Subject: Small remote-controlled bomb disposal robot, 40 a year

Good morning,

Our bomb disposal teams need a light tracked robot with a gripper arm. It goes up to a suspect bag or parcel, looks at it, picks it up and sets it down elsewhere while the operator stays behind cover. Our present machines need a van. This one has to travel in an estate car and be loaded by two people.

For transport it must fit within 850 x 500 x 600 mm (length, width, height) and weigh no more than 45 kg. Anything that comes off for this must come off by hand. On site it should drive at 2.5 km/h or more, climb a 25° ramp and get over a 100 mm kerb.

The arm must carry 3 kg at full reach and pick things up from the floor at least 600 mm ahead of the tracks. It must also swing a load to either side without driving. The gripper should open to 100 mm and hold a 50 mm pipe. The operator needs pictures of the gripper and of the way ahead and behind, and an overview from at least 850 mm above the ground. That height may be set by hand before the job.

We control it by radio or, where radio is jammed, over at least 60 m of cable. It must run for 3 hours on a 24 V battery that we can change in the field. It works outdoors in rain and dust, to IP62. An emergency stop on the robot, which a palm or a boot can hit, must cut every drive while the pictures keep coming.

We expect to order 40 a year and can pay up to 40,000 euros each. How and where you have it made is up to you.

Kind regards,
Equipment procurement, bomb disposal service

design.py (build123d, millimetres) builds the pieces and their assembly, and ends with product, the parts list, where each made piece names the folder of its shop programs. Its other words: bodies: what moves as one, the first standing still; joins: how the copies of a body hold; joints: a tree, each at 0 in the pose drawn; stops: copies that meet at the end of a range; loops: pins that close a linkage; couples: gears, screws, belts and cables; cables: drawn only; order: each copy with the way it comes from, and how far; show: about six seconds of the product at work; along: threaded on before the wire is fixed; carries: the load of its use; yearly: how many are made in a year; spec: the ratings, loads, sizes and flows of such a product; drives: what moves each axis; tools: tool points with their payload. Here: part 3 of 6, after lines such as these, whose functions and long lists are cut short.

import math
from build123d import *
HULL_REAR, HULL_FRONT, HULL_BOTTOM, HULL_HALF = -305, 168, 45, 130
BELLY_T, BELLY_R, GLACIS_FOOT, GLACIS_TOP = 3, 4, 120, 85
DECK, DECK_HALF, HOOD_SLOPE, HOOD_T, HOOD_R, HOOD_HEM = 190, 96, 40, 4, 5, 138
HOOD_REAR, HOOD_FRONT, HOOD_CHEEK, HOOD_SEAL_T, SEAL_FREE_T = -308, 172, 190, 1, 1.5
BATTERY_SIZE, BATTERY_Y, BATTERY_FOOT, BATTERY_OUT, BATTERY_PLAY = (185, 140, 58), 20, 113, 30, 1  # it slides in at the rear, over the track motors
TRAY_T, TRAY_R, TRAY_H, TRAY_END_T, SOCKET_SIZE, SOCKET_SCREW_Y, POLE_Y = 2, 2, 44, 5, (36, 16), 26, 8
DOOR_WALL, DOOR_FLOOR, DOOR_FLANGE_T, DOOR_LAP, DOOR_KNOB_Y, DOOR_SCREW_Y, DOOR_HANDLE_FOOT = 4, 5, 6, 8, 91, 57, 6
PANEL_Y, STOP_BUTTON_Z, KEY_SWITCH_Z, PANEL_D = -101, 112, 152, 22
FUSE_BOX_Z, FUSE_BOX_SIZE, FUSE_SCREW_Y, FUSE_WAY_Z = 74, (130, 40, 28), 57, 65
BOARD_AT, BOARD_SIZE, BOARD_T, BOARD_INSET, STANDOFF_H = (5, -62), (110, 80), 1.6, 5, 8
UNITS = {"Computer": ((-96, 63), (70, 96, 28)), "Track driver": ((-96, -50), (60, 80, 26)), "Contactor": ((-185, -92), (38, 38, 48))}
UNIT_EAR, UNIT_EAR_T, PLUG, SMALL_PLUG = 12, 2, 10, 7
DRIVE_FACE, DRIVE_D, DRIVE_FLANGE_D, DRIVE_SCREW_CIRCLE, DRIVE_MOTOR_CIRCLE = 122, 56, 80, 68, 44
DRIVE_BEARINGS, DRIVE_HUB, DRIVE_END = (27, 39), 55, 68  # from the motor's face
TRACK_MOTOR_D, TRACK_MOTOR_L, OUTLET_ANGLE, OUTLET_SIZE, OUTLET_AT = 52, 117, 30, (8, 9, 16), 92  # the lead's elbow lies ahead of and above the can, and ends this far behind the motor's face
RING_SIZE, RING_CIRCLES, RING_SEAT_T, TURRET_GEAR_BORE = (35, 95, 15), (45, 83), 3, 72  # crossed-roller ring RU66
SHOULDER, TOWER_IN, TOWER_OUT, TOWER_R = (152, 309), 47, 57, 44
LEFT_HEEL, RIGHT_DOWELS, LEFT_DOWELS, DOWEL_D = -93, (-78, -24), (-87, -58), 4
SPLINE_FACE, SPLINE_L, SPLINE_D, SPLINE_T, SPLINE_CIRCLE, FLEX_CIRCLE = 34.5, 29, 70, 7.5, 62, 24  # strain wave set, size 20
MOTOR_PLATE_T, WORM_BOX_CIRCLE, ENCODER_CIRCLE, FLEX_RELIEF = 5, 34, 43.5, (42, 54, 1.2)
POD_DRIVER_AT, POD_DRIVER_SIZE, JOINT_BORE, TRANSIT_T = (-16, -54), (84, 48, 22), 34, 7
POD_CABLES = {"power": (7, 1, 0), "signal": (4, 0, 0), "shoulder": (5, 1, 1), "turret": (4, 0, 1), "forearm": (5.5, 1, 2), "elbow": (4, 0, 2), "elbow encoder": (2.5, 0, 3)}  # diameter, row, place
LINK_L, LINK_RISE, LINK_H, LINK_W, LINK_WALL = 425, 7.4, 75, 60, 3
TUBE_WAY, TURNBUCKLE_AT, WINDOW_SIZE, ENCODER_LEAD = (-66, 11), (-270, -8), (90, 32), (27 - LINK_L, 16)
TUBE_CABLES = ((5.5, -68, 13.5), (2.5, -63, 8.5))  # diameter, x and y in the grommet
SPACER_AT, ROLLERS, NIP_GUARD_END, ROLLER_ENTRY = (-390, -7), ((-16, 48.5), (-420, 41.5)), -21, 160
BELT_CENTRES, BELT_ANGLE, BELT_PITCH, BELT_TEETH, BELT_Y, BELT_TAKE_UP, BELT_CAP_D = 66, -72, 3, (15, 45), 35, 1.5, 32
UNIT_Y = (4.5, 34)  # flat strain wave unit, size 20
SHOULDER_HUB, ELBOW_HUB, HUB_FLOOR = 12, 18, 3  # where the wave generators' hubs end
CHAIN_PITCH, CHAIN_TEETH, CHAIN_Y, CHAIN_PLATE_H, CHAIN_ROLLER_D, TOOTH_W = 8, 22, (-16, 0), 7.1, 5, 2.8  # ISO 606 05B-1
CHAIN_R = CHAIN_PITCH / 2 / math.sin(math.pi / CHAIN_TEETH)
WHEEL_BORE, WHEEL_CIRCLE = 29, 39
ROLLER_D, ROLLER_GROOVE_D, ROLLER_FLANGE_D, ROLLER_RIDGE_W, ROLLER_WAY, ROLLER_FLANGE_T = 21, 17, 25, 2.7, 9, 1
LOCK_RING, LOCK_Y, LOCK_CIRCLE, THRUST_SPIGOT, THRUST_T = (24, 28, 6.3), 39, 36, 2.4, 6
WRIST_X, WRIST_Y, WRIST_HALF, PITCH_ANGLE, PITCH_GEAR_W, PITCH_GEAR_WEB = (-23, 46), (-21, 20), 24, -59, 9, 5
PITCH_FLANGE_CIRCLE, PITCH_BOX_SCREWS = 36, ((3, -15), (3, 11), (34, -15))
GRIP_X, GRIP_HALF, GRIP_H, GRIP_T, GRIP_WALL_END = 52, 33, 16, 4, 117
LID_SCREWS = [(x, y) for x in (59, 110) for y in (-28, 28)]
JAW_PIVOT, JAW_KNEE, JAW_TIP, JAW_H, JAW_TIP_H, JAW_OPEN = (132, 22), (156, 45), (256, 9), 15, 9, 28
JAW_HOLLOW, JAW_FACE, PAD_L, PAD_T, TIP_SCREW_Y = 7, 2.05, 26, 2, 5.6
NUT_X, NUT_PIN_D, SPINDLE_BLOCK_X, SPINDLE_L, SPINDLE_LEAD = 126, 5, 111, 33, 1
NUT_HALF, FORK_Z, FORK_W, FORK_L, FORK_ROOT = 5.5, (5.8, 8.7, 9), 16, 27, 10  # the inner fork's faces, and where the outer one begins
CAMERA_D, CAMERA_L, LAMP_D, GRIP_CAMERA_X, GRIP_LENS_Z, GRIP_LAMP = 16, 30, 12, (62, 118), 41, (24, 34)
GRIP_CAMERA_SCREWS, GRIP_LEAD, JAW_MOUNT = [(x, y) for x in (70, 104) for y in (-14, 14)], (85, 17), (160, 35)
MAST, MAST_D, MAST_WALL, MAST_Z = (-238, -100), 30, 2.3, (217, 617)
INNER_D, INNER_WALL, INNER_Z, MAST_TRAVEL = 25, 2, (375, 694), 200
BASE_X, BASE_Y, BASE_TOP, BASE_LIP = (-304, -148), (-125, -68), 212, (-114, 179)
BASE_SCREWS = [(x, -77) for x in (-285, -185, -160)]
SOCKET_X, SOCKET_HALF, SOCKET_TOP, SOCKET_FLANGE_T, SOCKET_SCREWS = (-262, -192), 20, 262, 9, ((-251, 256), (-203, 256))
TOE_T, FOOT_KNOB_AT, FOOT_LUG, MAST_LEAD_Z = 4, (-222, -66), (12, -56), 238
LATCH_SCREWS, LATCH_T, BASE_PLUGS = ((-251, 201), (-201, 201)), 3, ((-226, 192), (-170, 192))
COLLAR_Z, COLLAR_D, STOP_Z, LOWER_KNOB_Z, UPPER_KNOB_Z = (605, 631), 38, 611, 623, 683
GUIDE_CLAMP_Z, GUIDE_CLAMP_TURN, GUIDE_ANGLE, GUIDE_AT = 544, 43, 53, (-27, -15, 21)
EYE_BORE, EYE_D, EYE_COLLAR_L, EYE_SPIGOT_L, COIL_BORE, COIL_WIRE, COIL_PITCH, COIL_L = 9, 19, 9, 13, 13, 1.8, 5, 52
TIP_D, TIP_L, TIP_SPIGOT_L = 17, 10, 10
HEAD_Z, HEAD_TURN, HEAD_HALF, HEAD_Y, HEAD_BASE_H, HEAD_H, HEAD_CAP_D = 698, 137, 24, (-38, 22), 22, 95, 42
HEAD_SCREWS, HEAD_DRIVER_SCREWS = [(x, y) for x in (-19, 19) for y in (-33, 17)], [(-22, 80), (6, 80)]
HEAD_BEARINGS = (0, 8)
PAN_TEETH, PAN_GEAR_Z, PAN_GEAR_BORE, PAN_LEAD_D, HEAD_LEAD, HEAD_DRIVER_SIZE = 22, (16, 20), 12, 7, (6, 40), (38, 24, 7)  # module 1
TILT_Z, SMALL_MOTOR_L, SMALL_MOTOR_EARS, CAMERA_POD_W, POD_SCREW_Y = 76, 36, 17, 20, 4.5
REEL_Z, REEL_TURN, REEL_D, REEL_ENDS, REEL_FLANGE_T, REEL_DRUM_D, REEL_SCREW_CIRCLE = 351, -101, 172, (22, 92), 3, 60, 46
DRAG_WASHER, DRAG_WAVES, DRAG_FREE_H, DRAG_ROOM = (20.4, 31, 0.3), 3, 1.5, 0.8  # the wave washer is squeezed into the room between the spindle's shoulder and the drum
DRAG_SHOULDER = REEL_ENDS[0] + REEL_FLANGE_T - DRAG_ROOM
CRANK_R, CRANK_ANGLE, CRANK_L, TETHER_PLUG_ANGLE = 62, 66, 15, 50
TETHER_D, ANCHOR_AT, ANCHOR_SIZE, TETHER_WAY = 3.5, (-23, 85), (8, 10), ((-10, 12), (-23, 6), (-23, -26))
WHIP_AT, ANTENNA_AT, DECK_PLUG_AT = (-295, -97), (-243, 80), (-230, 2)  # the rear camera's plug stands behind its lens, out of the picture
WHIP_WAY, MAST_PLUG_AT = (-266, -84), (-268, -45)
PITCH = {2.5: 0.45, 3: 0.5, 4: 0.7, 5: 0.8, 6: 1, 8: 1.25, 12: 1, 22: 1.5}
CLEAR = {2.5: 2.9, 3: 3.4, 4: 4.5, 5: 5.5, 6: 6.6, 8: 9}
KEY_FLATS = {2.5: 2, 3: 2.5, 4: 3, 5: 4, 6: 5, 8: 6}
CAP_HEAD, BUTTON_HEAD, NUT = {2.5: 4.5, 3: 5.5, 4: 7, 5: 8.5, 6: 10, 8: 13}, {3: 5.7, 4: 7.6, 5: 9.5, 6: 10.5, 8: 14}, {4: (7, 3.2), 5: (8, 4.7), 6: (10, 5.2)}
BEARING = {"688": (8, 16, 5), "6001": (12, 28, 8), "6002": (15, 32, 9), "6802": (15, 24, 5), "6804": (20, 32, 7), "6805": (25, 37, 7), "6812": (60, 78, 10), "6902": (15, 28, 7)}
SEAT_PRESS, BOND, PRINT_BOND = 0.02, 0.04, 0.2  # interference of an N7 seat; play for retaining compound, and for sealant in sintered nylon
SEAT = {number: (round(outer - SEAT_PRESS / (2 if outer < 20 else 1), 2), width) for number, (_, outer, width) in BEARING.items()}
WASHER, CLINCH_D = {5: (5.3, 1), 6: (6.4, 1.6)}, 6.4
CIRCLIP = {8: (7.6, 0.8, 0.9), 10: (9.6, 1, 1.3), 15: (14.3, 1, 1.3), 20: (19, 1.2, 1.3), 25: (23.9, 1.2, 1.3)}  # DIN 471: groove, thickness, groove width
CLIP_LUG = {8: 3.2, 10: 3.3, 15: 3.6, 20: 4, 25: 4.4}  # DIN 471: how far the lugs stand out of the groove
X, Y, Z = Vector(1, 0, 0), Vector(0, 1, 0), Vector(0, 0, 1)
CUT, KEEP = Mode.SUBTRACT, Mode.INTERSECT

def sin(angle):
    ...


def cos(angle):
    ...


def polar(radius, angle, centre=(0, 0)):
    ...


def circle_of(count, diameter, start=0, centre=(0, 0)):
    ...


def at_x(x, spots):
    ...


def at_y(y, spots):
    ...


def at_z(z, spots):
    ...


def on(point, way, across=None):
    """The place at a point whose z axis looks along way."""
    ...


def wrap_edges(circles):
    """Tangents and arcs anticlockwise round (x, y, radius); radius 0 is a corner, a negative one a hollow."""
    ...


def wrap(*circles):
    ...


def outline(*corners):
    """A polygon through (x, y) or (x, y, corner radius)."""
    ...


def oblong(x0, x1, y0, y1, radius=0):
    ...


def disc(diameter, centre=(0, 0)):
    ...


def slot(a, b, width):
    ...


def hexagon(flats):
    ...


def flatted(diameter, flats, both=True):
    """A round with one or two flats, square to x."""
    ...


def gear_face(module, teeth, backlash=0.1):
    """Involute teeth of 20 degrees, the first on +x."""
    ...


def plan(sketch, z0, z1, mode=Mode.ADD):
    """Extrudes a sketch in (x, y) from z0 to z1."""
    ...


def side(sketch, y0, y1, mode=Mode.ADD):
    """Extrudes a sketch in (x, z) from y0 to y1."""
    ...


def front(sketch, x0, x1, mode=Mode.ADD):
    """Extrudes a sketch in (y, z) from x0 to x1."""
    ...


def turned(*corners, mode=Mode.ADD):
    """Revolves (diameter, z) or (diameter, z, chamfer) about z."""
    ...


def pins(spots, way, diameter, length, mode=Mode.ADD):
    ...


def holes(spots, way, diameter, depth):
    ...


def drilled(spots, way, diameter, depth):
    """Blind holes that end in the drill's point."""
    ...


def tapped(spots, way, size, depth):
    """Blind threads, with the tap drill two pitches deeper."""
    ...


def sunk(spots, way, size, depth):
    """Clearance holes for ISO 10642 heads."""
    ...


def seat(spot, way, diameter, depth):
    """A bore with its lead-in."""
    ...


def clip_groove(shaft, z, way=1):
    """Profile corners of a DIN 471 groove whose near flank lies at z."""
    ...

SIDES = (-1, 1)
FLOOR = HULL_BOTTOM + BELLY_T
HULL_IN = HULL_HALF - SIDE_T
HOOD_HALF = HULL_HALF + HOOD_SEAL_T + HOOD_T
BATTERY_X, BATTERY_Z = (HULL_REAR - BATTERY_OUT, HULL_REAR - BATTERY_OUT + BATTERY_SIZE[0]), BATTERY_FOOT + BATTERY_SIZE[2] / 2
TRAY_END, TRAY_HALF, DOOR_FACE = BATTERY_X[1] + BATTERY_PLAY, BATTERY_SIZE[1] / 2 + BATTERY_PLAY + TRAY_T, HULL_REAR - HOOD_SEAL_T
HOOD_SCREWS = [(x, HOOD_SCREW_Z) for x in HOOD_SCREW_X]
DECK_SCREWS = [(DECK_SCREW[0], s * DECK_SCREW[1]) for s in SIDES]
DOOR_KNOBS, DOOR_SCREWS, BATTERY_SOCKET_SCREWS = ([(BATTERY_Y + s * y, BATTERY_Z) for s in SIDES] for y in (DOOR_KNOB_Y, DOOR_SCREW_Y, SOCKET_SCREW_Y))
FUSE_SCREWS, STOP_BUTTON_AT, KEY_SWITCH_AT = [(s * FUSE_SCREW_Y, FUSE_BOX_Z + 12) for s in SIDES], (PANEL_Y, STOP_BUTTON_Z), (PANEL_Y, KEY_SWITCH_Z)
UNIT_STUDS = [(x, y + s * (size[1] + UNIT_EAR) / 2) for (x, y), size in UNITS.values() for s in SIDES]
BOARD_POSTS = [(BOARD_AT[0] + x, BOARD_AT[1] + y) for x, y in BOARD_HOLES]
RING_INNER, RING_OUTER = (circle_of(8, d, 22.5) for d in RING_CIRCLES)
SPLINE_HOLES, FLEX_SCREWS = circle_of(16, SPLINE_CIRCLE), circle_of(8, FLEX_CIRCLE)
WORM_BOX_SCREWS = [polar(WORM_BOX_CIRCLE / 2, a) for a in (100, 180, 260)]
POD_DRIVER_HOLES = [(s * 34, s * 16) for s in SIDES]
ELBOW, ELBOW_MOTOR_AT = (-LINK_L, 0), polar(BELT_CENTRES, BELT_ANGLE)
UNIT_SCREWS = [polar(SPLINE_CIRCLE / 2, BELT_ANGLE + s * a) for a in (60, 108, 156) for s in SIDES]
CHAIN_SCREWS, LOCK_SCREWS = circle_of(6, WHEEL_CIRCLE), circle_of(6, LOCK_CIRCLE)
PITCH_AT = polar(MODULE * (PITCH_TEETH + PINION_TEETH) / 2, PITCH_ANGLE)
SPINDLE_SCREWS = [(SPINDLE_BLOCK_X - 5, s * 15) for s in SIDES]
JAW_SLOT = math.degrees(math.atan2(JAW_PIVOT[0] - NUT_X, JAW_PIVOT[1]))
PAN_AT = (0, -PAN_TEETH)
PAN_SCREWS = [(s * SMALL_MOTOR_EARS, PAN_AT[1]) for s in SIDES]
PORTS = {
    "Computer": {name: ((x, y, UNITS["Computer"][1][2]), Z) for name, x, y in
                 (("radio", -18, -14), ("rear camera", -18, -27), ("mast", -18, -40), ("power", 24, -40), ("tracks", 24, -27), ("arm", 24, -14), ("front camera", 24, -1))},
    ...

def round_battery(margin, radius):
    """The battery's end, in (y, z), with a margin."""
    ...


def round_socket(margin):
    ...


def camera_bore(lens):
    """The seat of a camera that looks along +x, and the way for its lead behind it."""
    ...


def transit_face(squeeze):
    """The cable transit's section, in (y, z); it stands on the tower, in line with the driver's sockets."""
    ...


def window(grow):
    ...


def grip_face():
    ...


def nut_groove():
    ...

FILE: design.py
def make_gripper_lid():
    inner = GRIP_H - GRIP_T
    with BuildPart() as part:
        plan(grip_face(), inner, GRIP_H)
        plan(nut_groove(), inner, inner + 2, CUT)
        holes([(JAW_PIVOT[0], s * JAW_PIVOT[1], inner) for s in SIDES], Z, 6, GRIP_T)
        holes(at_z(inner, LID_SCREWS), Z, 3, GRIP_T)
        sunk(at_z(inner, GRIP_CAMERA_SCREWS), Z, 3, GRIP_T)
        holes([(*GRIP_LEAD, inner)], Z, 6, GRIP_T)  # the camera's lead
    return part.part


def make_jaw_nut():
    end = GRIP_H - GRIP_T + 1.8
    with BuildPart() as part:
        turned((0, -end), (NUT_PIN_D, -end, 0.3), (NUT_PIN_D, -NUT_HALF), (13, -NUT_HALF, 0.4), (13, NUT_HALF, 0.4), (NUT_PIN_D, NUT_HALF), (NUT_PIN_D, end, 0.3), (0, end))
        holes([(-7, 0, 0)], X, 6, 14)
    return part.part


def jaw_flank():
    """The plane of the finger's outer face, from its knee toward its tip; the pivot is the origin."""
    knee, tip = (Vector(x - JAW_PIVOT[0], y - JAW_PIVOT[1]) for x, y in (JAW_KNEE, JAW_TIP))
    along = (tip - knee).normalized()
    return Plane(knee, x_dir=along, z_dir=Z.cross(along)), (tip - knee).length


def make_jaw():
    """The left jaw, about its pivot; turned over, it is the right one. A fork on each of the nut's pins keeps a load on one jaw from bending the spindle; the two jaws' forks lie between each other."""
    (kx, ky), (tx, ty) = ((x - JAW_PIVOT[0], y - JAW_PIVOT[1]) for x, y in (JAW_KNEE, JAW_TIP))
    inner, pad, fork = GRIP_H - GRIP_T - 0.1, JAW_FACE - JAW_PIVOT[1], -90 - JAW_SLOT
    finger = outline((-7, -7, 5), (12, -7, 4), (kx + 6, ky - 13, 8), (tx - 28, pad, 3), (tx, pad), (tx, ty), (kx, ky, 6), (-7, 6, 5))
    flank, length = jaw_flank()
    half, along_fork = FORK_W / 2, Rot(0, 0, fork)
    throat = ((half - 7 * sin(JAW_SLOT)) / cos(JAW_SLOT), -7)
    with BuildPart() as part:
        plan(finger, -JAW_H, JAW_H)
        for z0, z1 in ((inner, JAW_H), (-JAW_H, -inner)):
            plan(oblong(-20, 12.5, -20, 30), z0, z1, CUT)
        plan(along_fork * wrap((0, 0, half), (FORK_L - 2, 2 - half, 2), (FORK_L - 2, half - 2, 2)), -FORK_Z[1], inner)
        plan(outline((0, 0), polar(3.5, fork, throat), (*throat, 4.2), (throat[0] + 3.5, throat[1])), -FORK_Z[1], inner)
        plan(along_fork * oblong(FORK_ROOT, FORK_L, -FORK_W, FORK_W), -FORK_Z[0], FORK_Z[2], CUT)  # parts the two forks
        plan(slot(polar(21, fork), polar(30, fork), NUT_PIN_D + 0.1), -inner, inner, CUT)
        holes([(0, 0, -JAW_H)], Z, 6.1, 2 * JAW_H)
        for s in SIDES:
            extrude(flank * outline((length - 36, s * JAW_H), (length + 6, s * (JAW_TIP_H - 1)), (length + 6, s * JAW_H)), 20, both=True, mode=CUT)
        extrude(flank * slot((20, 0), (length - 30, 0), 20), -JAW_HOLLOW, mode=CUT)
        tapped([(tx, TIP_SCREW_Y - JAW_PIVOT[1], 0)], -X, 3, 7)
        tapped([(JAW_MOUNT[0] - JAW_PIVOT[0], JAW_MOUNT[1] - JAW_PIVOT[1], JAW_H)], -Z, 4, 9)  # for a cutter or a hook
    return part.part


def make_jaw_tip():  # it takes the knocks, and stands back from the pad's face
    tx, ty, middle = JAW_TIP[0] - JAW_PIVOT[0], JAW_TIP[1] - JAW_PIVOT[1], -JAW_PIVOT[1]
    with BuildPart() as part:
        plan(outline((tx, middle + 0.6), (tx + 5, middle + 0.6, 1), (tx + 5, ty + 0.8, 1), (tx, ty + 1.2)), -JAW_TIP_H, JAW_TIP_H)
        holes([(tx, middle + TIP_SCREW_Y, 0)], X, 3.2, 5)
        holes([(tx + 2, middle + TIP_SCREW_Y, 0)], X, 5.8, 3)
    return part.part


def make_jaw_pad():
    tx, face = JAW_TIP[0] - JAW_PIVOT[0], JAW_FACE - JAW_PIVOT[1]
    with BuildPart() as part:
        side(outline((tx - PAD_L, -12, 2), (tx, -JAW_TIP_H, 1), (tx, JAW_TIP_H, 1), (tx - PAD_L, 12, 2)), face - PAD_T, face)
    return part.part


def make_gripper_camera_case():
    (x0, x1), (lamp_y, lamp_z) = GRIP_CAMERA_X, GRIP_LAMP
    with BuildPart() as part:
        front(wrap((lamp_y, lamp_z, 9), (0, GRIP_LENS_Z, 10), (-lamp_y, lamp_z, 9)), x0, x1)
        front(disc(CAMERA_D + 5, (0, GRIP_LENS_Z)), x1 - 30, x1 + 7)
        pins(at_z(GRIP_H, GRIP_CAMERA_SCREWS), Z, 9, 12)
        camera_bore((x1 + 7, 0, GRIP_LENS_Z))
        holes([(x1, s * lamp_y, lamp_z) for s in SIDES], -X, LAMP_D + PRINT_BOND, 20)
        front(oblong(-28, 28, lamp_z - 5, lamp_z + 4, 2), x0 + 18, x1 - 24, CUT)  # room for the leads
        front(oblong(-8, 8, lamp_z, GRIP_LENS_Z + 4, 2), x0 + 18, x1 - 24, CUT)
        holes([(x1, s * lamp_y, lamp_z) for s in SIDES], -X, 5, 26)
        holes([(*GRIP_LEAD, lamp_z)], -Z, 6, 12)
        holes(at_z(GRIP_H, GRIP_CAMERA_SCREWS), Z, 4, 4)  # heat-set inserts
        holes(at_z(GRIP_H, GRIP_CAMERA_SCREWS), Z, 3.2, 8)
    return part.part


# ---------------------------------------------------------------- mast, head and reel
def make_mast_base():
    (x0, x1), (y0, y1), lug = BASE_X, BASE_Y, [FOOT_KNOB_AT[0] + s * FOOT_LUG[0] for s in SIDES]
    with BuildPart() as part:
        plan(outline((x0, y0, 5), (x1, y0, 5), (x1, y1, 5), (lug[1], y1, 6.5), (lug[1], FOOT_LUG[1], 5), (lug[0], FOOT_LUG[1], 5), (lug[0], y1, 6.5), (x0, y1, 5)), BASE_LIP[1], BASE_TOP)
        plan(oblong(-400, 0, BASE_LIP[0], 0), BASE_LIP[1], DECK, CUT)
        holes([(*MAST, DECK)], Z, 5, BASE_TOP - DECK)  # drains the mast onto the hood's slope
        plan(slot(WHIP_AT, WHIP_WAY, 13), DECK, DECK + 8, CUT)  # the whip's lead
        holes(at_z(DECK, BASE_SCREWS + [FOOT_KNOB_AT]), Z, 6, BASE_TOP - DECK)
        holes(at_z(BASE_TOP, [WHIP_AT]), -Z, 8, BASE_TOP - DECK)
        tapped(at_y(y0, LATCH_SCREWS), Y, 5, 9)
        drilled(at_y(y0, BASE_PLUGS), Y, 10, 6)
    return part.part


def make_mast_socket():  # its toe slides under the latch and a knob holds its heel, so the mast comes off by hand
    (x0, x1), flange = SOCKET_X, BASE_TOP + SOCKET_FLANGE_T
    with BuildPart() as part:
        side(outline((x0, BASE_TOP), (x1, BASE_TOP), (x1 - 5, SOCKET_TOP, 4), (x0 + 5, SOCKET_TOP, 4)), MAST[1] - SOCKET_HALF, MAST[1] + SOCKET_HALF)
        side(oblong(x0 + 3, x1 - 3, BASE_TOP, flange), BASE_Y[0], MAST[1] - SOCKET_HALF)
        side(oblong(LATCH_SCREWS[0][0] + 6.3, LATCH_SCREWS[1][0] - 6.3, BASE_TOP, BASE_TOP + TOE_T), BASE_Y[0] - LATCH_T - 1, BASE_Y[0])
        side(oblong(FOOT_KNOB_AT[0] - FOOT_LUG[0], FOOT_KNOB_AT[0] + FOOT_LUG[0], BASE_TOP, flange), MAST[1] + SOCKET_HALF, FOOT_LUG[1])
        holes([(*FOOT_KNOB_AT, BASE_TOP)], Z, CLEAR[6], SOCKET_FLANGE_T)
        seat((*MAST, SOCKET_TOP), -Z, MAST_D + 0.1, SOCKET_TOP - MAST_Z[0])
        holes([(*MAST, BASE_TOP)], Z, 22, 6)
        holes([(x0, MAST[1], MAST_LEAD_Z)], X, 10, MAST[0] - x0)  # the mast's leads
        holes([(MAST[0], MAST[1] + SOCKET_HALF, z) for z in (228, 252)], -Y, 5, 10)
        tapped(at_y(MAST[1] - SOCKET_HALF, SOCKET_SCREWS), Y, 3, 6)  # for a tool clip
    return part.part


def make_mast_latch():  # a bridge over the socket's toe
    (x0, z), (x1, _) = LATCH_SCREWS
    arch = BASE_TOP + TOE_T
    with BuildPart() as part:
        side(outline((x0 - 6, z - 7, 5), (x0 + 6, z - 7, 5), (x0 + 6, arch), (x1 - 6, arch), (x1 - 6, z - 7, 5), (x1 + 6, z - 7, 5), (x1 + 6, arch + 7, 3), (x0 - 6, arch + 7, 3)), 0, LATCH_T)
        holes(at_y(0, LATCH_SCREWS), Y, CLEAR[5], LATCH_T)
    return part.part


def make_mast_tube():
    with BuildPart() as part:
        plan(disc(MAST_D) - disc(MAST_D - 2 * MAST_WALL), *MAST_Z)
        holes([(0, 0, STOP_Z)], Y, CLEAR[4], MAST_D)
        holes([(0, 0, REEL_Z)], (*polar(1, REEL_TURN), 0), 10, MAST_D)  # the tether's lead
        holes([(0, 0, MAST_LEAD_Z)], -X, 11, MAST_D)  # the mast's leads
    return part.part


def make_mast_slider():
    with BuildPart() as part:
        plan(disc(INNER_D) - disc(INNER_D - 2 * INNER_WALL), *INNER_Z)
        side(slot((0, STOP_Z - MAST_TRAVEL), (0, STOP_Z), 4.3), 0, INNER_D, CUT)
        holes([(0, 0, UPPER_KNOB_Z)], Y, CLEAR[5], INNER_D)
    return part.part


def make_mast_collar():
    low, high = COLLAR_Z
    with BuildPart() as part:
        turned((MAST_D + 0.1, low, 0.5), (COLLAR_D, low, 0.5), (COLLAR_D, high, 1), (INNER_D + 0.2, high, 0.5), (INNER_D + 0.2, MAST_Z[1]), (MAST_D + 0.1, MAST_Z[1]))
        holes([(0, 0, STOP_Z)], Y, 4, COLLAR_D)
        holes([(0, 0, LOWER_KNOB_Z)], -Y, 5, COLLAR_D)
    return part.part


def make_guide_tip():  # its flared mouth keeps the tether off the wire's end
    spigot = COIL_BORE + 0.08
    with BuildPart() as part:
        turned((EYE_BORE, -TIP_SPIGOT_L, 1), (spigot, -TIP_SPIGOT_L, 0.5), (spigot, 0), (TIP_D, 0), (TIP_D, TIP_L, 1.5), (EYE_BORE, TIP_L, 2))
    return part.part


def make_guide_eye():  # the tether and its 7 mm plug pass through it into the coil, which grips its spigot with two and a half turns
    foot, spigot = EYE_COLLAR_L / 2, COIL_BORE + 0.08
    with BuildPart() as part:
        turned((EYE_BORE, -foot, 1.5), (EYE_D, -foot, 0.5), (EYE_D, foot), (spigot, foot), (spigot, foot + EYE_SPIGOT_L, 0.5), (EYE_BORE, foot + EYE_SPIGOT_L, 1))
        holes([(EYE_D / 2, 0, 0)], -X, 5.1, 2)  # the clamp's stud is welded in here
    return part.part


def make_head_pivot():  # z = 0 under the head, whose lead comes up through it
    foot, plug, (step, top) = INNER_Z[1] - HEAD_Z, INNER_D - 2 * INNER_WALL - 0.3, PAN_GEAR_Z
    with BuildPart() as part:
        turned((PAN_LEAD_D, -28), (plug, -28, 1), (plug, foot), (INNER_D, foot), (INNER_D, -1), (17.5, -1), (17.5, 0), (15, 0), *clip_groove(15, HEAD_BEARINGS[1] + BEARING["6802"][2]), (15, step), (PAN_GEAR_BORE, step), (PAN_GEAR_BORE, top, 0.4), (PAN_LEAD_D, top))
        plan(oblong(PAN_GEAR_BORE / 2 - 1, 10, -10, 10), step, top, CUT)  # the pan gear's flat
        holes([(0, plug / 2, UPPER_KNOB_Z - HEAD_Z)], -Y, 5, plug / 2)
    return part.part


def pan_wheel(bore):
    width = PAN_GEAR_Z[1] - PAN_GEAR_Z[0]
    with BuildPart() as part:
        plan(gear_face(1, PAN_TEETH), 0, width)
        plan(bore, 0, width, CUT)
    return part.part


def make_pan_gear():  # stands still on the pivot
    return pan_wheel(flatted(PAN_GEAR_BORE + BOND, PAN_GEAR_BORE - 1 + BOND, both=False))


def make_pan_pinion():
    return pan_wheel(flatted(6 + BOND, 4 + BOND))


def make_head_base():
    outer, width = SEAT["6802"]
    with BuildPart() as part:
        plan(oblong(-HEAD_HALF, HEAD_HALF, *HEAD_Y, 2), 0, HEAD_BASE_H)
        seat((0, 0, 0), Z, outer, width)
        plan(slot((0, 0), PAN_AT, 26) + disc(30), PAN_GEAR_Z[0] - 1, HEAD_BASE_H, CUT)  # room for the pan gears
        seat((0, 0, PAN_GEAR_Z[0] - 1), -Z, outer, PAN_GEAR_Z[0] - 1 - HEAD_BEARINGS[1])
        holes([(0, 0, 0)], Z, 22, HEAD_BASE_H)
        holes(at_z(0, HEAD_SCREWS + PAN_SCREWS), Z, CLEAR[3], HEAD_BASE_H)
    return part.part


def make_head_case():
    y0, y1 = HEAD_Y
    with BuildPart() as part:
        plan(oblong(-HEAD_HALF, HEAD_HALF, y0, y1, 2), HEAD_BASE_H, HEAD_H)
        plan(oblong(2.5 - HEAD_HALF, HEAD_HALF - 2.5, y0 + 2.5, y1 - 2.5, 1), HEAD_BASE_H, HEAD_H - 2.5, CUT)
        pins(at_z(HEAD_BASE_H, HEAD_SCREWS), Z, 8, 12)
        holes(at_z(HEAD_BASE_H, HEAD_SCREWS), Z, 4, 4)  # heat-set inserts
        holes(at_z(HEAD_BASE_H, HEAD_SCREWS), Z, 3.2, 12)
        holes([(0, y1, TILT_Z)], -Y, 10.3, 3)
        sunk([(s * SMALL_MOTOR_EARS, y1, TILT_Z) for s in SIDES], -Y, 3, 3)
        holes([(0, (y0 + y1) / 2, HEAD_H)], -Z, HEAD_CAP_D - 4, 3)
        sunk(at_x(-HEAD_HALF, HEAD_DRIVER_SCREWS), X, 3, 3)
        holes(at_x(HEAD_HALF, [HEAD_LEAD]), -X, 6, 3)  # the camera's lead
    return part.part


def make_head_cap():
    with BuildPart() as part:
        turned((HEAD_CAP_D - 8, -2.5), (HEAD_CAP_D - 4 - PRINT_BOND, -2.5, 0.5), (HEAD_CAP_D - 4 - PRINT_BOND, 0), (HEAD_CAP_D, 0), (HEAD_CAP_D, 9, 1.5), (0, 9), (0, 7), (HEAD_CAP_D - 8, 7))
    return part.part


def make_camera_pod():  # about the tilt axis
    with BuildPart() as part:
        side(outline((-18, -56, 4), (20, -56, 4), (20, 28, 10), (-18, 28, 10)), 0, CAMERA_POD_W)
        fillet(part.faces().sort_by(Axis.Y)[-1].edges(), 2)
        holes([(20, CAMERA_POD_W / 2, -16)], -X, CAMERA_D + PRINT_BOND, CAMERA_L)
        holes([(20, CAMERA_POD_W / 2, -38)], -X, LAMP_D + PRINT_BOND, 20)
        holes([(-11, CAMERA_POD_W / 2, -56)], Z, 6, 42)
        holes([(20, CAMERA_POD_W / 2, -38)], -X, 5, 32)
        side(flatted(6 + PRINT_BOND, 4 + PRINT_BOND), 0, 9, CUT)
        holes([(-18, POD_SCREW_Y, 0)], X, 2.3, 18)  # a screw bears on the shaft's flat
        holes([(-18, POD_SCREW_Y, 0)], X, 6.2, 1)
        holes([(-18, CAMERA_POD_W / 2, -30)], X, 8 + PRINT_BOND, 7)
    return part.part


def make_reel_spindle():
    near = REEL_ENDS[0]
    with BuildPart() as part:
        turned((0, -22), (44, -22, 2), (44, near - 2, 1), (32, near - 2), (32, DRAG_SHOULDER), (19.9, DRAG_SHOULDER), (19.9, 70), (19, 70), (19, 71.3), (19.9, 71.3), (19.9, 74, 0.5), (12.5, 74), (12.5, 0), (0, 0))
        holes([(0, -25, 0)], Y, MAST_D + 0.1, 50)
        holes([(0, s * 9, -22) for s in SIDES], Z, 5, 10)
    return part.part


def make_reel_drum():
    z0, z1 = REEL_ENDS[0] + REEL_FLANGE_T, REEL_ENDS[1] - REEL_FLANGE_T
    (x, z), (wide, long) = ANCHOR_AT, (size / 2 + 0.1 for size in ANCHOR_SIZE)
    with BuildPart() as part:
        turned((20, z0, 0.5), (REEL_DRUM_D, z0, 0.5), (REEL_DRUM_D, z1, 0.5), (34, z1), (34, 70), (20, 70))
        tapped(at_z(z0, circle_of(3, REEL_SCREW_CIRCLE)), Z, 4, 11)
        tapped(at_z(z1, circle_of(3, REEL_SCREW_CIRCLE)), -Z, 4, 11)
        for a, b in zip(TETHER_WAY, TETHER_WAY[1:]):
            plan(slot(a, b, TETHER_D + 0.1), z - TETHER_D / 2 - 0.05, z1, CUT)  # the tether's inner end is laid in here, and the flange shuts it in
        plan(oblong(x - wide, x + wide, -long, long, 1.6), z - wide, z1, CUT)  # its stop sleeve bears here, so that no pull reaches the slip ring
    return part.part


def reel_flange(bore):
    plan(disc(REEL_D) - disc(bore), 0, REEL_FLANGE_T)


def make_inner_flange():
    with BuildPart() as part:
        reel_flange(34)
        sunk(at_z(0, circle_of(3, REEL_SCREW_CIRCLE)), Z, 4, REEL_FLANGE_T)
    return part.part


def make_outer_flange():
    with BuildPart() as part:
        reel_flange(12.5)
        sunk(at_z(REEL_FLANGE_T, circle_of(3, REEL_SCREW_CIRCLE)), -Z, 4, REEL_FLANGE_T)
        sunk(at_z(0, [polar(CRANK_R, CRANK_ANGLE)]), Z, 4, REEL_FLANGE_T)
    return part.part


def make_crank_knob():
    with BuildPart() as part:
        turned((0, 0), (13, 0, 0.5), (13, CRANK_L, 1), (0, CRANK_L))
        tapped([(0, 0, 0)], Z, 4, 10.5)
    return part.part


# ---------------------------------------------------------------- standard parts
def socket(size, top, flats=None):
    plan(hexagon(flats or KEY_FLATS[size]), top - 0.5 * size, top, CUT)


def make_standard(name):
    """A screw, nut, washer, O-ring or insert by the name of its standard and its size."""
    kind, size = name.split()
    d, length = (float(v) for v in (size.lstrip("M") + "x0").split("x")[:2])
    shank = [(0, -length), (d, -length, 0.1 * d), (d, 0)]
    with BuildPart() as part:
        if kind == "ISO4762":
            turned(*shank, (CAP_HEAD[d], 0), (CAP_HEAD[d], d, 0.08 * d), (0, d))
            socket(d, d)
        elif kind == "ISO7380":
            turned(*shank, (BUTTON_HEAD[d], 0), (BUTTON_HEAD[d], 0.1 * d), (0.85 * BUTTON_HEAD[d], 0.33 * d), (0.5 * BUTTON_HEAD[d], 0.55 * d), (0, 0.55 * d))
            socket(d, 0.55 * d, 0.62 * d)
        elif kind == "ISO10642":
            turned(*shank[:2], (d, -0.62 * d), (2.24 * d, 0), (0, 0))
            socket(d, 0, 0.62 * d)
        elif kind == "ISO4017":
            turned(*shank, (0, 0))
            plan(hexagon(NUT[d][0]), 0, 4)
        elif kind == "ISO4026":
            turned(*shank, (0, 0))
            socket(d, 0, d / 2)
        elif kind == "TAPPING":
            turned((0, -length), (0.6, -length), (d, 2.3 - length), (d, 0), (5.5, 0), (5.5, 1.4), (3.6, 2.4), (0, 2.4))
            for angle in (0, 90):
                plan(Rot(0, 0, angle) * oblong(-1.4, 1.4, -0.3, 0.3), 1.2, 2.4, CUT)
        elif kind == "ISO4032":
            plan(hexagon(NUT[d][0]) - disc(d), 0, NUT[d][1])
        elif kind == "ISO7089":
            plan(disc(2 * d) - disc(WASHER[d][0]), 0, WASHER[d][1])
        elif kind == "CLINCH":
            turned((d, -0.9), (CLINCH_D, -0.9), (CLINCH_D, 0), (8.7, 0), (8.7, 2), (d, 2))
        elif kind == "ISO2338":
            turned((0, 0), (d, 0, 0.1 * d), (d, length, 0.1 * d), (0, length))
        elif kind in ("STUD", "MAGNET"):
            plan(disc(d), 0, length)
        elif kind == "STANDOFF":
            plan(disc(4.2) - disc(d), 0, length)
        elif kind == "ORING":
            Torus((d + length) / 2, length / 2)
        elif kind == "INSERT":
            plan(disc(d + 1) - disc(d), -length, 0)
    return part.part


def make_bearing(number, ring=None):
    bore, outer, width = BEARING[number]
    land = round(bore + 0.32 * (outer - bore), 1)
    lip = outer + bore - land
    with BuildPart() as part:
        if ring == "inner":
            turned((bore, 0), (land, 0), (land, width), (bore, width))
        elif ring == "outer":
            turned((land + 0.1, 0.3), (lip, 0.3), (lip, 0), (outer, 0), (outer, width), (lip, width), (lip, width - 0.3), (land + 0.1, width - 0.3))
        else:
            turned((bore, 0), (outer, 0), (outer, width), (bore, width))
    return part.part


def make_circlip(shaft):
    groove, thickness, _ = CIRCLIP[shaft]
    with BuildPart() as part:
        lugs = disc(groove + 2 * CLIP_LUG[shaft]) & oblong(0, shaft, -0.75 - CLIP_LUG[shaft], 0.75 + CLIP_LUG[shaft])
        plan(disc(shaft + 1.5 + 0.08 * shaft) + lugs - disc(groove) - oblong(0, shaft, -0.75, 0.75), 0, thickness)
    return part.part


def make_ring(bore, outer, width):
    with BuildPart() as part:
        plan(disc(outer) - disc(bore), 0, width)
    return part.part


def make_wave_washer():  # drawn at its free height, about z = 0, so its crests stand in the two faces that it presses
    bore, outer, thickness = DRAG_WASHER

    def section(angle):
        z = (DRAG_FREE_H - thickness) / 2 * sin(DRAG_WAVES * angle)
        return Rot(0, 0, angle) * (Plane.XZ * oblong(bore / 2, outer / 2, z - thickness / 2, z + thickness / 2))

    with BuildPart() as part:
        for wave in range(DRAG_WAVES):
            loft([section(360 / DRAG_WAVES * (wave + k / 12)) for k in range(13)])
    return part.part


def make_locking_ring():  # drawn as its cones have spread it: a press fit on shaft and hub, which lets go with the screws
    bore, outer, width = LOCK_RING
    return make_ring(bore - SEAT_PRESS, outer + SEAT_PRESS, width)


def make_knurled_pin(diameter, length, knurl):  # the knurl is drawn as a plain band
    with BuildPart() as part:
        turned((0, -3), (diameter + 4, -3, 1), (diameter + 4, 0), (diameter + 0.06, 0), (diameter + 0.06, knurl), (diameter - 0.02, knurl), (diameter - 0.02, length, 0.5), (0, length))
    return part.part


def make_key():  # DIN 6885 A 5 x 5 x 12
    with BuildPart() as part:
        front(slot((0, DRIVE_HUB + 3), (0, DRIVE_HUB + 10), 5), 4.5, 9.5)
    return part.part


def make_grommet(bore, hole, wall):
    with BuildPart() as part:
        turned((bore, -wall - 1.2), (hole, -wall - 1.2), (hole + 1.4, -wall), (hole, -wall), (hole, 0), (hole + 4, 0), (hole + 4, 2, 0.8), (bore, 2))
    return part.part


def make_tube_grommet():  # it grips both cables, so that the shoulder's loop pulls on nothing inside the link
    rim = make_grommet(15, 18, LINK_WALL)
    with BuildPart() as part:
        add(rim)
        plan(disc(15), -LINK_WALL - 1.2, 2)
        for diameter, x, y in TUBE_CABLES:
            holes([(x - TUBE_WAY[0], TUBE_WAY[1] - y, 2)], -Z, diameter, 10)
    return part.part


def make_bung(bore, length, cables):
    """A split plug below z = 0, with a hole (diameter, y) for each cable."""
    with BuildPart() as part:
        turned((0, -length), (1.03 * bore, -length, 1), (1.03 * bore, -3), (bore + 7, -3), (bore + 7, 0), (0, 0))
        for diameter, y in cables:
            holes([(0, y, 0)], -Z, diameter, length)
    return part.part


def make_cable_transit():  # the pod squeezes it
    with BuildPart() as part:
        front(transit_face(0.3), LEFT_HEEL, LEFT_HEEL + TRANSIT_T)
        for name, (diameter, _, _) in POD_CABLES.items():
            _, y, z = PORTS["Pod driver"][name][0]
            holes([(LEFT_HEEL, TOWER_OUT + z, POD_DRIVER_AT[1] - y)], X, diameter, TRANSIT_T)
    return part.part


def make_window_plug():
    with BuildPart() as part:
        plan(window(1.4), -LINK_WALL - 1.2, -LINK_WALL)
        chamfer(part.faces().sort_by(Axis.Z)[0].edges(), 0.7)
        plan(window(0), -LINK_WALL, 0)
        plan(window(4), 0, 2)
        plan(window(-5), -LINK_WALL - 1.2, 0.5, CUT)
    return part.part


# ---------------------------------------------------------------- bought units; a motor's face lies on z = 0 and its shaft points to +z, but the shoulder motor's to -z
def make_gearmotor(diameter, length, pilot, screws, size, shaft, flange=None):
    with BuildPart() as part:
        turned((0, -length), (diameter - 5, -length), (diameter - 1.5, 1.5 - length), (diameter, 4 - length), (diameter, 0), (pilot - 0.05, 0), (pilot - 0.05, 2), (shaft + 0.1, 2), (shaft + 0.1, -6), (shaft + 3.1, -6), (shaft + 3.1, -10), (0, -10))
        if flange:
            plan(flange - disc(pilot), -3, 0)
        holes(at_z(0, screws), -Z, size, 8)
    return part.part


def make_track_motor():  # its lead leaves along the can, toward the rear end, and goes through the hull's side first
    (high, wide, long), radius = OUTLET_SIZE, TRACK_MOTOR_D / 2
    motor = make_gearmotor(TRACK_MOTOR_D, TRACK_MOTOR_L, 32, circle_of(4, DRIVE_MOTOR_CIRCLE, 45), 4, 12)
    with BuildPart() as part:
        add(motor)
        plan(Rot(0, 0, -OUTLET_ANGLE) * slot((radius - 1, 0), (radius + high - wide / 2, 0), wide), -OUTLET_AT, long - OUTLET_AT)
    return part.part


def make_motor_shaft(diameter, length, flat=0, key=0, thread=0, collar=False):
    with BuildPart() as part:
        turned((0, -9.9), (diameter, -9.9), (diameter, length, 0.4), (0, length))
        if flat:
            plan(oblong(diameter / 2 - flat, diameter, -diameter, diameter), 0.3, length, CUT)
        if collar:
            plan(disc(diameter + 3), -9.9, -6.1)
        if key:
            plan(oblong(0, diameter / 2 + 1.5, -key / 2, key / 2), 6, length - 1)
        if thread:
            holes([(0, 0, length)], -Z, thread, 9)
    return part.part


def make_shoulder_motor():  # the can holds a flat brushless motor of 22 mm length, a spring brake of 14 and an encoder of 6
    with BuildPart() as part:
        plan(disc(44), 0, 21)
        plan(disc(21.95), -2, 0)
        pins([(12, 16, 10.5)], -Y, 20, 54)
        pins([(12, -38, 7)], -Y, 32, 43)
        holes([(0, 0, -2)], Z, 8.1, 12)
        holes(at_z(0, WORM_BOX_SCREWS), Z, CLEAR[4], 21)
        holes(at_z(15, WORM_BOX_SCREWS), Z, 7.5, 6)
    return part.part


def make_pitch_motor(piece):
    """In the wrist's frame: the black worm box, or its orange can."""
    with BuildPart() as part:
        if piece == "can":
            front(disc(30, (-6, -40)), -58, -4)
            fillet(part.faces().sort_by(Axis.X)[0].edges(), 3)
        else:
            side(outline((-4, -WRIST_HALF), (46, -WRIST_HALF), (46, -47, 3), (38, -55, 3), (-4, -55, 3)), WRIST_Y[0], 17)
            holes(at_y(17, [PITCH_AT]), -Y, 8.1, 10)
            holes(at_z(-WRIST_HALF, PITCH_BOX_SCREWS), -Z, CLEAR[4], 32)
            holes(at_z(-WRIST_HALF - 24, PITCH_BOX_SCREWS), -Z, 7.5, 8)
    return part.part


def make_small_motor():
    with BuildPart() as part:
        turned((0, -SMALL_MOTOR_L), (25, -SMALL_MOTOR_L, 1), (25, 0), (10, 0), (10, 1.5), (6.1, 1.5), (6.1, -10), (0, -10))
        plan(slot((-SMALL_MOTOR_EARS, 0), (SMALL_MOTOR_EARS, 0), 8) - disc(8), -4, 0)
        holes([(s * SMALL_MOTOR_EARS, 0, 0) for s in SIDES], -Z, 3, 4)
    return part.part


def make_small_shaft(length):
    with BuildPart() as part:
        plan(disc(6), -9.9, 1.8)
        plan(flatted(6, 4), 1.8, length)
    return part.part


def make_spindle_motor():
    """In the wrist's frame: a flat brushless motor of 16 mm length, three planetary stages of 24, and the block that holds the thrust bearing and shuts the pocket."""
    inner = GRIP_H - GRIP_T
    with BuildPart() as part:
        front(disc(22), GRIP_X + 10, SPINDLE_BLOCK_X - 9)
        chamfer(part.faces().sort_by(Axis.X)[0].edges(), 2)
        plan(oblong(SPINDLE_BLOCK_X - 9, SPINDLE_BLOCK_X, -22.9, 22.9, 3), -inner, inner - 0.1)
        holes([(SPINDLE_BLOCK_X, 0, 0)], -X, 6.1, 10)
        holes(at_z(-inner, SPINDLE_SCREWS), Z, CLEAR[3], 2 * inner)
        holes(at_z(16 - inner, SPINDLE_SCREWS), Z, 6, 10)
    return part.part


def make_flexspline():
    with BuildPart() as part:
        turned((10, -2), (13.97, -2), (13.97, 0), (32, 0), (32, 2), (51, 2), (51, SPLINE_L), (50, SPLINE_L), (50, 3), (10, 3))
        holes(at_z(0, FLEX_SCREWS), Z, CLEAR[5], 3)
    return part.part


def make_circular_spline():
    with BuildPart() as part:
        plan(disc(SPLINE_D) - disc(51.2), SPLINE_L - SPLINE_T, SPLINE_L)
        holes(at_z(SPLINE_L, SPLINE_HOLES), -Z, CLEAR[3], SPLINE_T)
    return part.part


def make_wave_generator(diameter, cam, hub):
    """Its cam centres itself on an Oldham hub, which a screw through its floor holds on the shaft's flat; cam and hub are (from, to)."""
    with BuildPart() as part:
        plan(disc(diameter), *cam)
        plan(disc(20), *hub)
        plan(flatted(8 + BOND, 7.3 + BOND, both=False), hub[0] + HUB_FLOOR, hub[1], CUT)
        holes([(0, 0, hub[0])], Z, CLEAR[4], HUB_FLOOR)
    return part.part

def make_elbow_unit_case():  # z is the link's y
    with BuildPart() as part:
        turned((48.1, UNIT_Y[0] + 0.5), (SPLINE_D - 0.02, UNIT_Y[0] + 0.5, 0.5), (SPLINE_D - 0.02, UNIT_Y[1], 0.5), (46.2, UNIT_Y[1]), (46.2, 16.1), (48.1, 16.1), (48.1, 13.1), (54.1, 13.1), (54.1, 7.9), (48.1, 7.9))
        holes(at_z(UNIT_Y[1], [(x, -z) for x, z in UNIT_SCREWS]), -Z, 3, 8)
    return part.part


def make_elbow_unit_output():  # z is the link's y
    with BuildPart() as part:
        turned((0, 1.5), (WHEEL_BORE - 0.03, 1.5, 0.5), (WHEEL_BORE - 0.03, UNIT_Y[0]), (48, UNIT_Y[0]), (48, 8), (54, 8), (54, 13), (48, 13), (48, 16), (46, 16), (46, 32), (45, 32), (45, 15), (0, 15))
        holes(at_z(UNIT_Y[0], CHAIN_SCREWS), Z, 4, 10)
    return part.part


def pulley_radius(teeth):
    return teeth * BELT_PITCH / math.tau - 0.38


def make_pulley(teeth, bore, flanged=False):
    radius = pulley_radius(teeth)
    with BuildPart() as part:
        plan(disc(2 * radius) - [disc(1.8, spot) for spot in circle_of(teeth, 2 * radius - 0.4)], 0, 7)
        for z in (-0.5, 6.8) * flanged:
            plan(disc(2 * radius + 4.4), z, z + 0.7)
        plan(flatted(bore + BOND, bore - 0.7 + BOND, both=False), -0.5, 6, CUT)
        plan(disc(bore + BOND), 6, 7.5, CUT)
    return part.part


def make_belt():
    def line(grow):
        return wrap((0, 0, pulley_radius(BELT_TEETH[1]) + grow), (*ELBOW_MOTOR_AT, pulley_radius(BELT_TEETH[0]) + grow))

    with BuildPart() as part:
        side(line(1.3) - line(0), BELT_Y + 0.5, BELT_Y + 6.5)
    return part.part


def make_chain():
    idle = (ROLLER_D + CHAIN_ROLLER_D) / 2
    path = Wire(wrap_edges([(0, 0, CHAIN_R), (*ROLLERS[0], idle), (*ROLLERS[1], idle), (*ELBOW, CHAIN_R)]))
    links = 2 * round(path.length / CHAIN_PITCH / 2)
    rivets = [(path @ (k / links), Z.cross(path % (k / links))) for k in range(links)]

    def waisted(way):
        eyes = [p + n * way * CHAIN_PLATE_H / 2 for p, n in rivets]
        waists = [path @ ((k + 0.5) / links) + Z.cross(path % ((k + 0.5) / links)) * way * 2.6 for k in range(links)]
        return Wire([Edge.make_three_point_arc(waists[k - 1], eyes[k], waists[k]) for k in range(links)])

    free = [p for p, _ in rivets if min((p - Vector(c)).length for c in ((0, 0), ELBOW)) > CHAIN_R + 6]
    with BuildPart() as part:
        for s in SIDES:
            side(Face(waisted(-1), [waisted(1)]), s * 1.5, s * 3.3)
        pins([(p.X, -4.2, p.Y) for p in free], Y, 3, 8.4)  # the rollers, and the pins on the chain wheels, are left out
        front(Pos(0, -CHAIN_R) * hexagon(7), TURNBUCKLE_AT[0] - 15, TURNBUCKLE_AT[0] + 15)  # the turnbuckle stays inside the tube over the elbow's range
    return part.part


def make_turret_ring(ring):
    bore, outer, width = RING_SIZE
    race = [(60, 0), (60, 4), (67, width / 2), (60, width - 4), (60, width)]
    with BuildPart() as part:
        if ring == "inner":
            turned((bore, width), (bore, 0), *race)
            holes(at_z(0, RING_INNER), Z, 4, width)
        else:
            turned((outer, width), (outer, 0), *((d + 0.1, z) for d, z in race))
            holes(at_z(0, RING_OUTER), Z, CLEAR[4], width)
    return part.part


def make_encoder_head():
    with BuildPart() as part:
        turned((35, 0), (50, 0), (50, 3), (39, 3), (39, 8), (0, 8), (0, 7.3), (35, 7.3))
        holes(at_z(0, circle_of(2, ENCODER_CIRCLE)), Z, CLEAR[3], 3)
        holes(at_z(3, circle_of(2, ENCODER_CIRCLE)), Z, 6.4, 5)
    return part.part


def make_slip_ring(piece):
    with BuildPart() as part:
        if piece == "case":
            turned((4, 0), (12.4, 0), (12.4, 16), (8.1, 16), (8.1, 4), (4, 4))
        else:
            turned((4, 4.1), (8, 4.1), (8, 26), (4, 26))
    return part.part


def plugs(unit, size):
    """A unit's sockets, each with its keyed and latched plug."""
    low = (Align.CENTER, Align.CENTER, Align.MIN)
    for port in PORTS.get(unit, {}).values():
        with Locations(on(*port)):
            Box(size, size, 0.4 * size, align=low)
            Box(size - 1.6, size - 1.6, size, align=low)
            with Locations((size / 2 - 0.8, 0)):
                Box(1.6, 3, size - 1, align=low)


def make_block(size, radius=2, screws=(), unit=None, plug=PLUG):
    """A cased unit that stands on z = 0, with threads from below."""
    with BuildPart() as part:
        plan(oblong(-size[0] / 2, size[0] / 2, -size[1] / 2, size[1] / 2, radius), 0, size[2])
        if unit:
            plugs(unit, plug)
        else:
            fillet(part.faces().sort_by(Axis.Z)[-1].edges(), 0.7 * radius)
        holes(at_z(0, screws), Z, 3, min(7, size[2] - 1))
    return part.part


def make_pod_driver():
    length, width, height = POD_DRIVER_SIZE
    with BuildPart() as part:
        plan(oblong(-length / 2, length / 2, -width / 2, width / 2, 2), 0, height)
        plugs("Pod driver", PLUG)
        holes(at_z(0, POD_DRIVER_HOLES), Z, CLEAR[3], height)
        holes(at_z(height, POD_DRIVER_HOLES), -Z, 6, 4)
    return part.part


def make_fuse_box():  # z = 0 on the rear wall
    length, width, height = FUSE_BOX_SIZE
    with BuildPart() as part:
        plan(oblong(-length / 2, length / 2, -width / 2, width / 2, 4), 0, height - 12)
        plan(oblong(2 - length / 2, length / 2 - 2, 2 - width / 2, width / 2 - 2, 3), height - 12, height)  # the lid, with two thumb screws
        fillet(part.faces().sort_by(Axis.Z)[-1].edges(), 2)
        pins([(s * (length / 2 - 10), 0, height) for s in SIDES], Z, 10, 4)
        holes([(y, FUSE_BOX_Z - z, 0) for y, z in FUSE_SCREWS], Z, 4, 9)
    return part.part


def make_battery():  # 24 cells 26650 in two layers
    with BuildPart() as part:
        front(round_battery(0, 5), *BATTERY_X)
        front(round_socket(0.2), BATTERY_X[1] - 12.5, BATTERY_X[1], CUT)
        holes(at_x(BATTERY_X[0], DOOR_SCREWS), X, 5, 11)
    return part.part


def make_battery_socket():
    face = TRAY_END + TRAY_END_T
    with BuildPart() as part:
        front(round_socket(0), BATTERY_X[1] - 12, face + 5)
        chamfer(part.faces().sort_by(Axis.X)[0].edges(), 2)
        front(slot(*BATTERY_SOCKET_SCREWS, SOCKET_SIZE[1] + 4), face, face + 3)
        holes(at_x(face, BATTERY_SOCKET_SCREWS), X, CLEAR[4], 3)
        holes([(face + 5, BATTERY_Y + s * POLE_Y, BATTERY_Z) for s in SIDES], -X, 5.2, 25)  # the contacts are crimped on their leads and latch in here
    return part.part


def make_door_handle():  # z = 0 on the door
    half = DOOR_SCREW_Y + 8
    with BuildPart() as part:
        side(outline((-half, 0), (-42, 0), (-40, 24, 6), (40, 24, 6), (42, 0), (half, 0), (half, DOOR_HANDLE_FOOT), (51, DOOR_HANDLE_FOOT), (48, 32, 10), (-48, 32, 10), (-51, DOOR_HANDLE_FOOT), (-half, DOOR_HANDLE_FOOT)), -10, 10)
        holes([(s * DOOR_SCREW_Y, 0, 0) for s in SIDES], Z, CLEAR[5], DOOR_HANDLE_FOOT)
    return part.part


def make_eared_unit(unit):
    size = UNITS[unit][1]
    with BuildPart() as part:
        plan(oblong(-size[0] / 2, size[0] / 2, -size[1] / 2, size[1] / 2, 2), 0, size[2])
        plan(oblong(-8, 8, -size[1] / 2 - UNIT_EAR, size[1] / 2 + UNIT_EAR, 3), 0, UNIT_EAR_T)
        holes([(0, s * (size[1] + UNIT_EAR) / 2, 0) for s in SIDES], Z, CLEAR[4], UNIT_EAR_T)
        plugs(unit, PLUG)
    return part.part


def make_head_relay():
    with BuildPart() as part:
        plan(oblong(-10, 10, -5, 5, 1), 0, 11)
    return part.part


def make_panel_part(thread, length, *head):
    """A switch, socket or antenna foot: its threaded neck, and the (diameter, z) of what stands outside."""
    with BuildPart() as part:
        turned((0, -length), (thread, -length, 0.5), (thread, 0), *head, (0, head[-1][1]))
    return part.part


def make_stop_button():  # its contacts lie in a barrel behind the threaded neck
    with BuildPart() as part:
        turned((0, -30), (20, -30, 0.5), (20, -13), (PANEL_D, -13, 0.5), (PANEL_D, 0), (29, 0), (29, 6), (18, 6), (18, 14), (36, 14), (36, 20), (26, 25), (0, 25))
    return part.part


def make_small_cap():
    return make_panel_part(5.2, 2.4, (7.5, 0), (7.5, 0.6), (6, 1.2))


def make_panel_nut(thread):
    with BuildPart() as part:
        plan(hexagon(thread + 5) - disc(thread), 0, 3)
    return part.part


def make_zero_sensor():
    with BuildPart() as part:
        plan(oblong(-8, 8, -11, 11, 2), 0, 13)
        plan(disc(12), -10, 0)
    return part.part


def make_camera():
    with BuildPart() as part:
        turned((0, -CAMERA_L), (CAMERA_D, -CAMERA_L, 0.5), (CAMERA_D, 1, 0.5), (12, 1), (10, -1.5), (4, -0.6), (0, -0.5))
    return part.part


def make_lamp():
    with BuildPart() as part:
        turned((0, -20), (LAMP_D, -20, 0.5), (LAMP_D, 0), (LAMP_D + 3, 0), (LAMP_D + 3, 2, 0.5), (LAMP_D, 2), (6, -1), (0, -1))
    return part.part


def make_star_knob(diameter, height, neck, size, stud):
    """Its stud ends at z = 0."""
    with BuildPart() as part:
        turned((0, 0), (size, 0, 0.4), (size, stud), (2 * size, stud), (2 * size, stud + neck), (0.8 * diameter, stud + neck), (diameter, stud + neck + 0.3 * height), (diameter, stud + neck + 0.7 * height), (0.7 * diameter, stud + neck + height), (0, stud + neck + height))
        holes(at_z(stud + neck, circle_of(7, 1.14 * diameter)), Z, 0.26 * diameter, height)
    return part.part


def make_guide_clamp():
    x, y, z = GUIDE_AT
    with BuildPart() as part:
        plan(disc(MAST_D + 7) + oblong(-30, 28, -5, 5, 2) - disc(MAST_D), -8, 8)
        pins([(s * 24, -9, 0) for s in SIDES], Y, 7, 18)
        pins([(x, 0, 4)], Z, 6, z - 0.5)
        pins([(x, 0, z)], -Y, 5, -y - EYE_D / 2 + 2)
    return part.part


def make_guide_spring():
    coil = Edge.make_helix(COIL_PITCH, COIL_L, (COIL_BORE + COIL_WIRE) / 2)
    with BuildPart() as part:
        sweep(Plane(coil @ 0, z_dir=coil % 0) * disc(COIL_WIRE), coil, is_frenet=True)
    return part.part


def make_tether():
    z0, z1, turns = REEL_ENDS[0] + REEL_FLANGE_T + 0.1, REEL_ENDS[1] - REEL_FLANGE_T - 0.7, 16
    step, outer = (z1 - z0) / turns, REEL_D / 2 - 2.2
    lays = [Edge.make_three_point_arc((outer, z0 + k * step), (outer + 1.6, z0 + (k + 0.5) * step), (outer, z0 + (k + 1) * step)) for k in range(turns)]
    with BuildPart() as part:
        revolve(Plane.XZ * Face(Wire([*lays, *Wire.make_polygon([(outer, z1), (REEL_DRUM_D / 2, z1), (REEL_DRUM_D / 2, z0), (outer, z0)], close=False).edges()])), Axis.Z)
    return part.part


def make_tether_anchor():
    diameter, length = ANCHOR_SIZE
    with BuildPart() as part:
        turned((TETHER_D, -length / 2), (diameter, -length / 2, 1), (diameter, length / 2, 1), (TETHER_D, length / 2))
    return part.part


def make_reel_tape():
    (z0, z1), rim = REEL_ENDS, REEL_D / 2
    with BuildPart() as part:
        revolve(Plane.XZ * outline((rim, z0), (rim + 0.5, z0), (rim + 0.5, z1 + 0.5), (rim - 42, z1 + 0.5), (rim - 42, z1), (rim, z1)), Axis.Z)
        front(oblong(-10, 35, 0, 100), 0, 100, KEEP)
    return part.part


def make_gland():
    with BuildPart() as part:
        turned((5, -6), (8, -6, 0.4), (8, 0), (11, 0), (11, 3), (8, 3), (8, 5), (10, 5), (10, 11, 1), (5, 11))
    return part.part


# ---------------------------------------------------------------- the parts list, with the place of every copy
AT, PIECES = {}, {}
ALU, SHEET, STEEL, MILD, BRONZE, STAINLESS = "aluminium 6061-T6", "aluminium 5052-H32", "steel C45", "mild steel S235", "phosphor bronze", "stainless steel 304"
HARD_ALU, GEAR_STEEL = "aluminium 7075-T6", "alloy steel 42CrMo4"
BLACK, BLUE, GREY, ORANGE, MAROON, BEIGE = "#1d1d20 paint", "#8ba3b8 paint", "#4a5360 paint", "#d2452a paint", "#5a3640 paint", "#8f8a70 paint"
BLACK_PLASTIC, AMBER, RED_PLASTIC, RUBBER, DARK_STEEL = "#1b1b1d plastic", "#c48a32 plastic", "#c0281e plastic", "black rubber", "blackened steel"
ANODISED = "#1d1d20 anodised aluminium"
HULL = Location()


def made(name, material, finish, places):
    AT[name], PIECES[name] = places, {"folder": name.lower().replace(" ", "_"), "material": material, "finish": finish}


def bought(name, what, places, finish=None, grams=None, **more):
    AT[name], PIECES[name] = places, {"bought": what, **({"finish": finish} if finish else {}), **({"grams": grams} if grams else {}), **more}


def bearing(name, number, places, grams=None):
    for ring in ("inner", "outer"):
        bought(f"{name} {ring}", f"BEARING {number}" if grams is None else f"ball bearing {number}-2RS", places, "steel", grams)


def threads(spots, way, size, depth, male=False):
    return [{"male": male, "d": size, "pitch": PITCH[size], "from": list(spot), "to": list(Vector(spot) + Vector(way) * depth)} for spot in spots]


def neck(size, length):
    return threads([(0, 0, 0)], -Z, size, length, male=True)


def facing(frame, spots, way, across=None):
    return [frame * on(spot, way, across) for spot in spots]


def outward(spots, y, frame=HULL, way=1):
    """On both sides, the right one first, at (x, z) and y from the middle."""
    return [frame * on((x, s * y, z), Y * s * way) for s in SIDES for x, z in spots]


def along(places, *steps):
    return [place * Pos(0, 0, z) for place in places for z in steps]


def around(places, spots, way=Z):
    return [place * on(spot, way) for place in places for spot in spots]


def placed(name, piece=None):
    piece = piece or make_standard(PIECES[name]["bought"])
    return [place * piece for place in AT[name]]


# Hull
made("Belly", SHEET, GREY, [HULL])
made("Side plate", ALU, GREY, [Pos(0, -HULL_HALF, 0), Pos(0, HULL_IN, 0)])
made("Hood", SHEET, BLUE, [HULL])
bought("Hood seal", "self-adhesive closed-cell EPDM foam tape 1.5 mm, squeezed to 1", [HULL], RUBBER, 8, material="foam")
bought("Hood screw", "ISO7380 M5x12", outward(HOOD_SCREWS, HOOD_HALF) + facing(HULL, at_z(DECK, DECK_SCREWS), Z))
bought("Hood washer", "ISO7089 M5", along(AT["Hood screw"], -HOOD_T - HOOD_SEAL_T))  # the screws clamp on these, which set the seal's squeeze
made("Hood block", ALU, GREY, [Pos(x, y, DECK - HOOD_T - HOOD_SEAL_T) for x, y in DECK_SCREWS])
made("Battery tray", SHEET, GREY, [HULL])
made("Tray end", ALU, GREY, [HULL])
bought("Door nut", "CLINCH M5", facing(HULL, at_x(HULL_REAR + BELLY_T, DOOR_KNOBS), X))
bought("Floor stud", "STUD M4x10", facing(HULL, at_z(HULL_BOTTOM, UNIT_STUDS), Z))
bought("Floor nut", "ISO4032 M4", facing(HULL, at_z(FLOOR + UNIT_EAR_T, UNIT_STUDS), Z))
bought("Board post", "STANDOFF M3x8", facing(HULL, at_z(HULL_BOTTOM, BOARD_POSTS), Z))
made("Power board", "FR4", "green", [Pos(*BOARD_AT, HULL_BOTTOM + STANDOFF_H)])
bought("Head relay", "sealed board relay, coil 24 V 0.2 W, contact 12 V 2 A", [Pos(*BOARD_AT, HULL_BOTTOM + STANDOFF_H + BOARD_T)], BLACK_PLASTIC, 4)  # it drops out with the contactor and cuts the head motors' 12 V
bought("Board screw", "ISO7380 M3x8", facing(HULL, at_z(HULL_BOTTOM + STANDOFF_H + BOARD_T, BOARD_POSTS), Z))
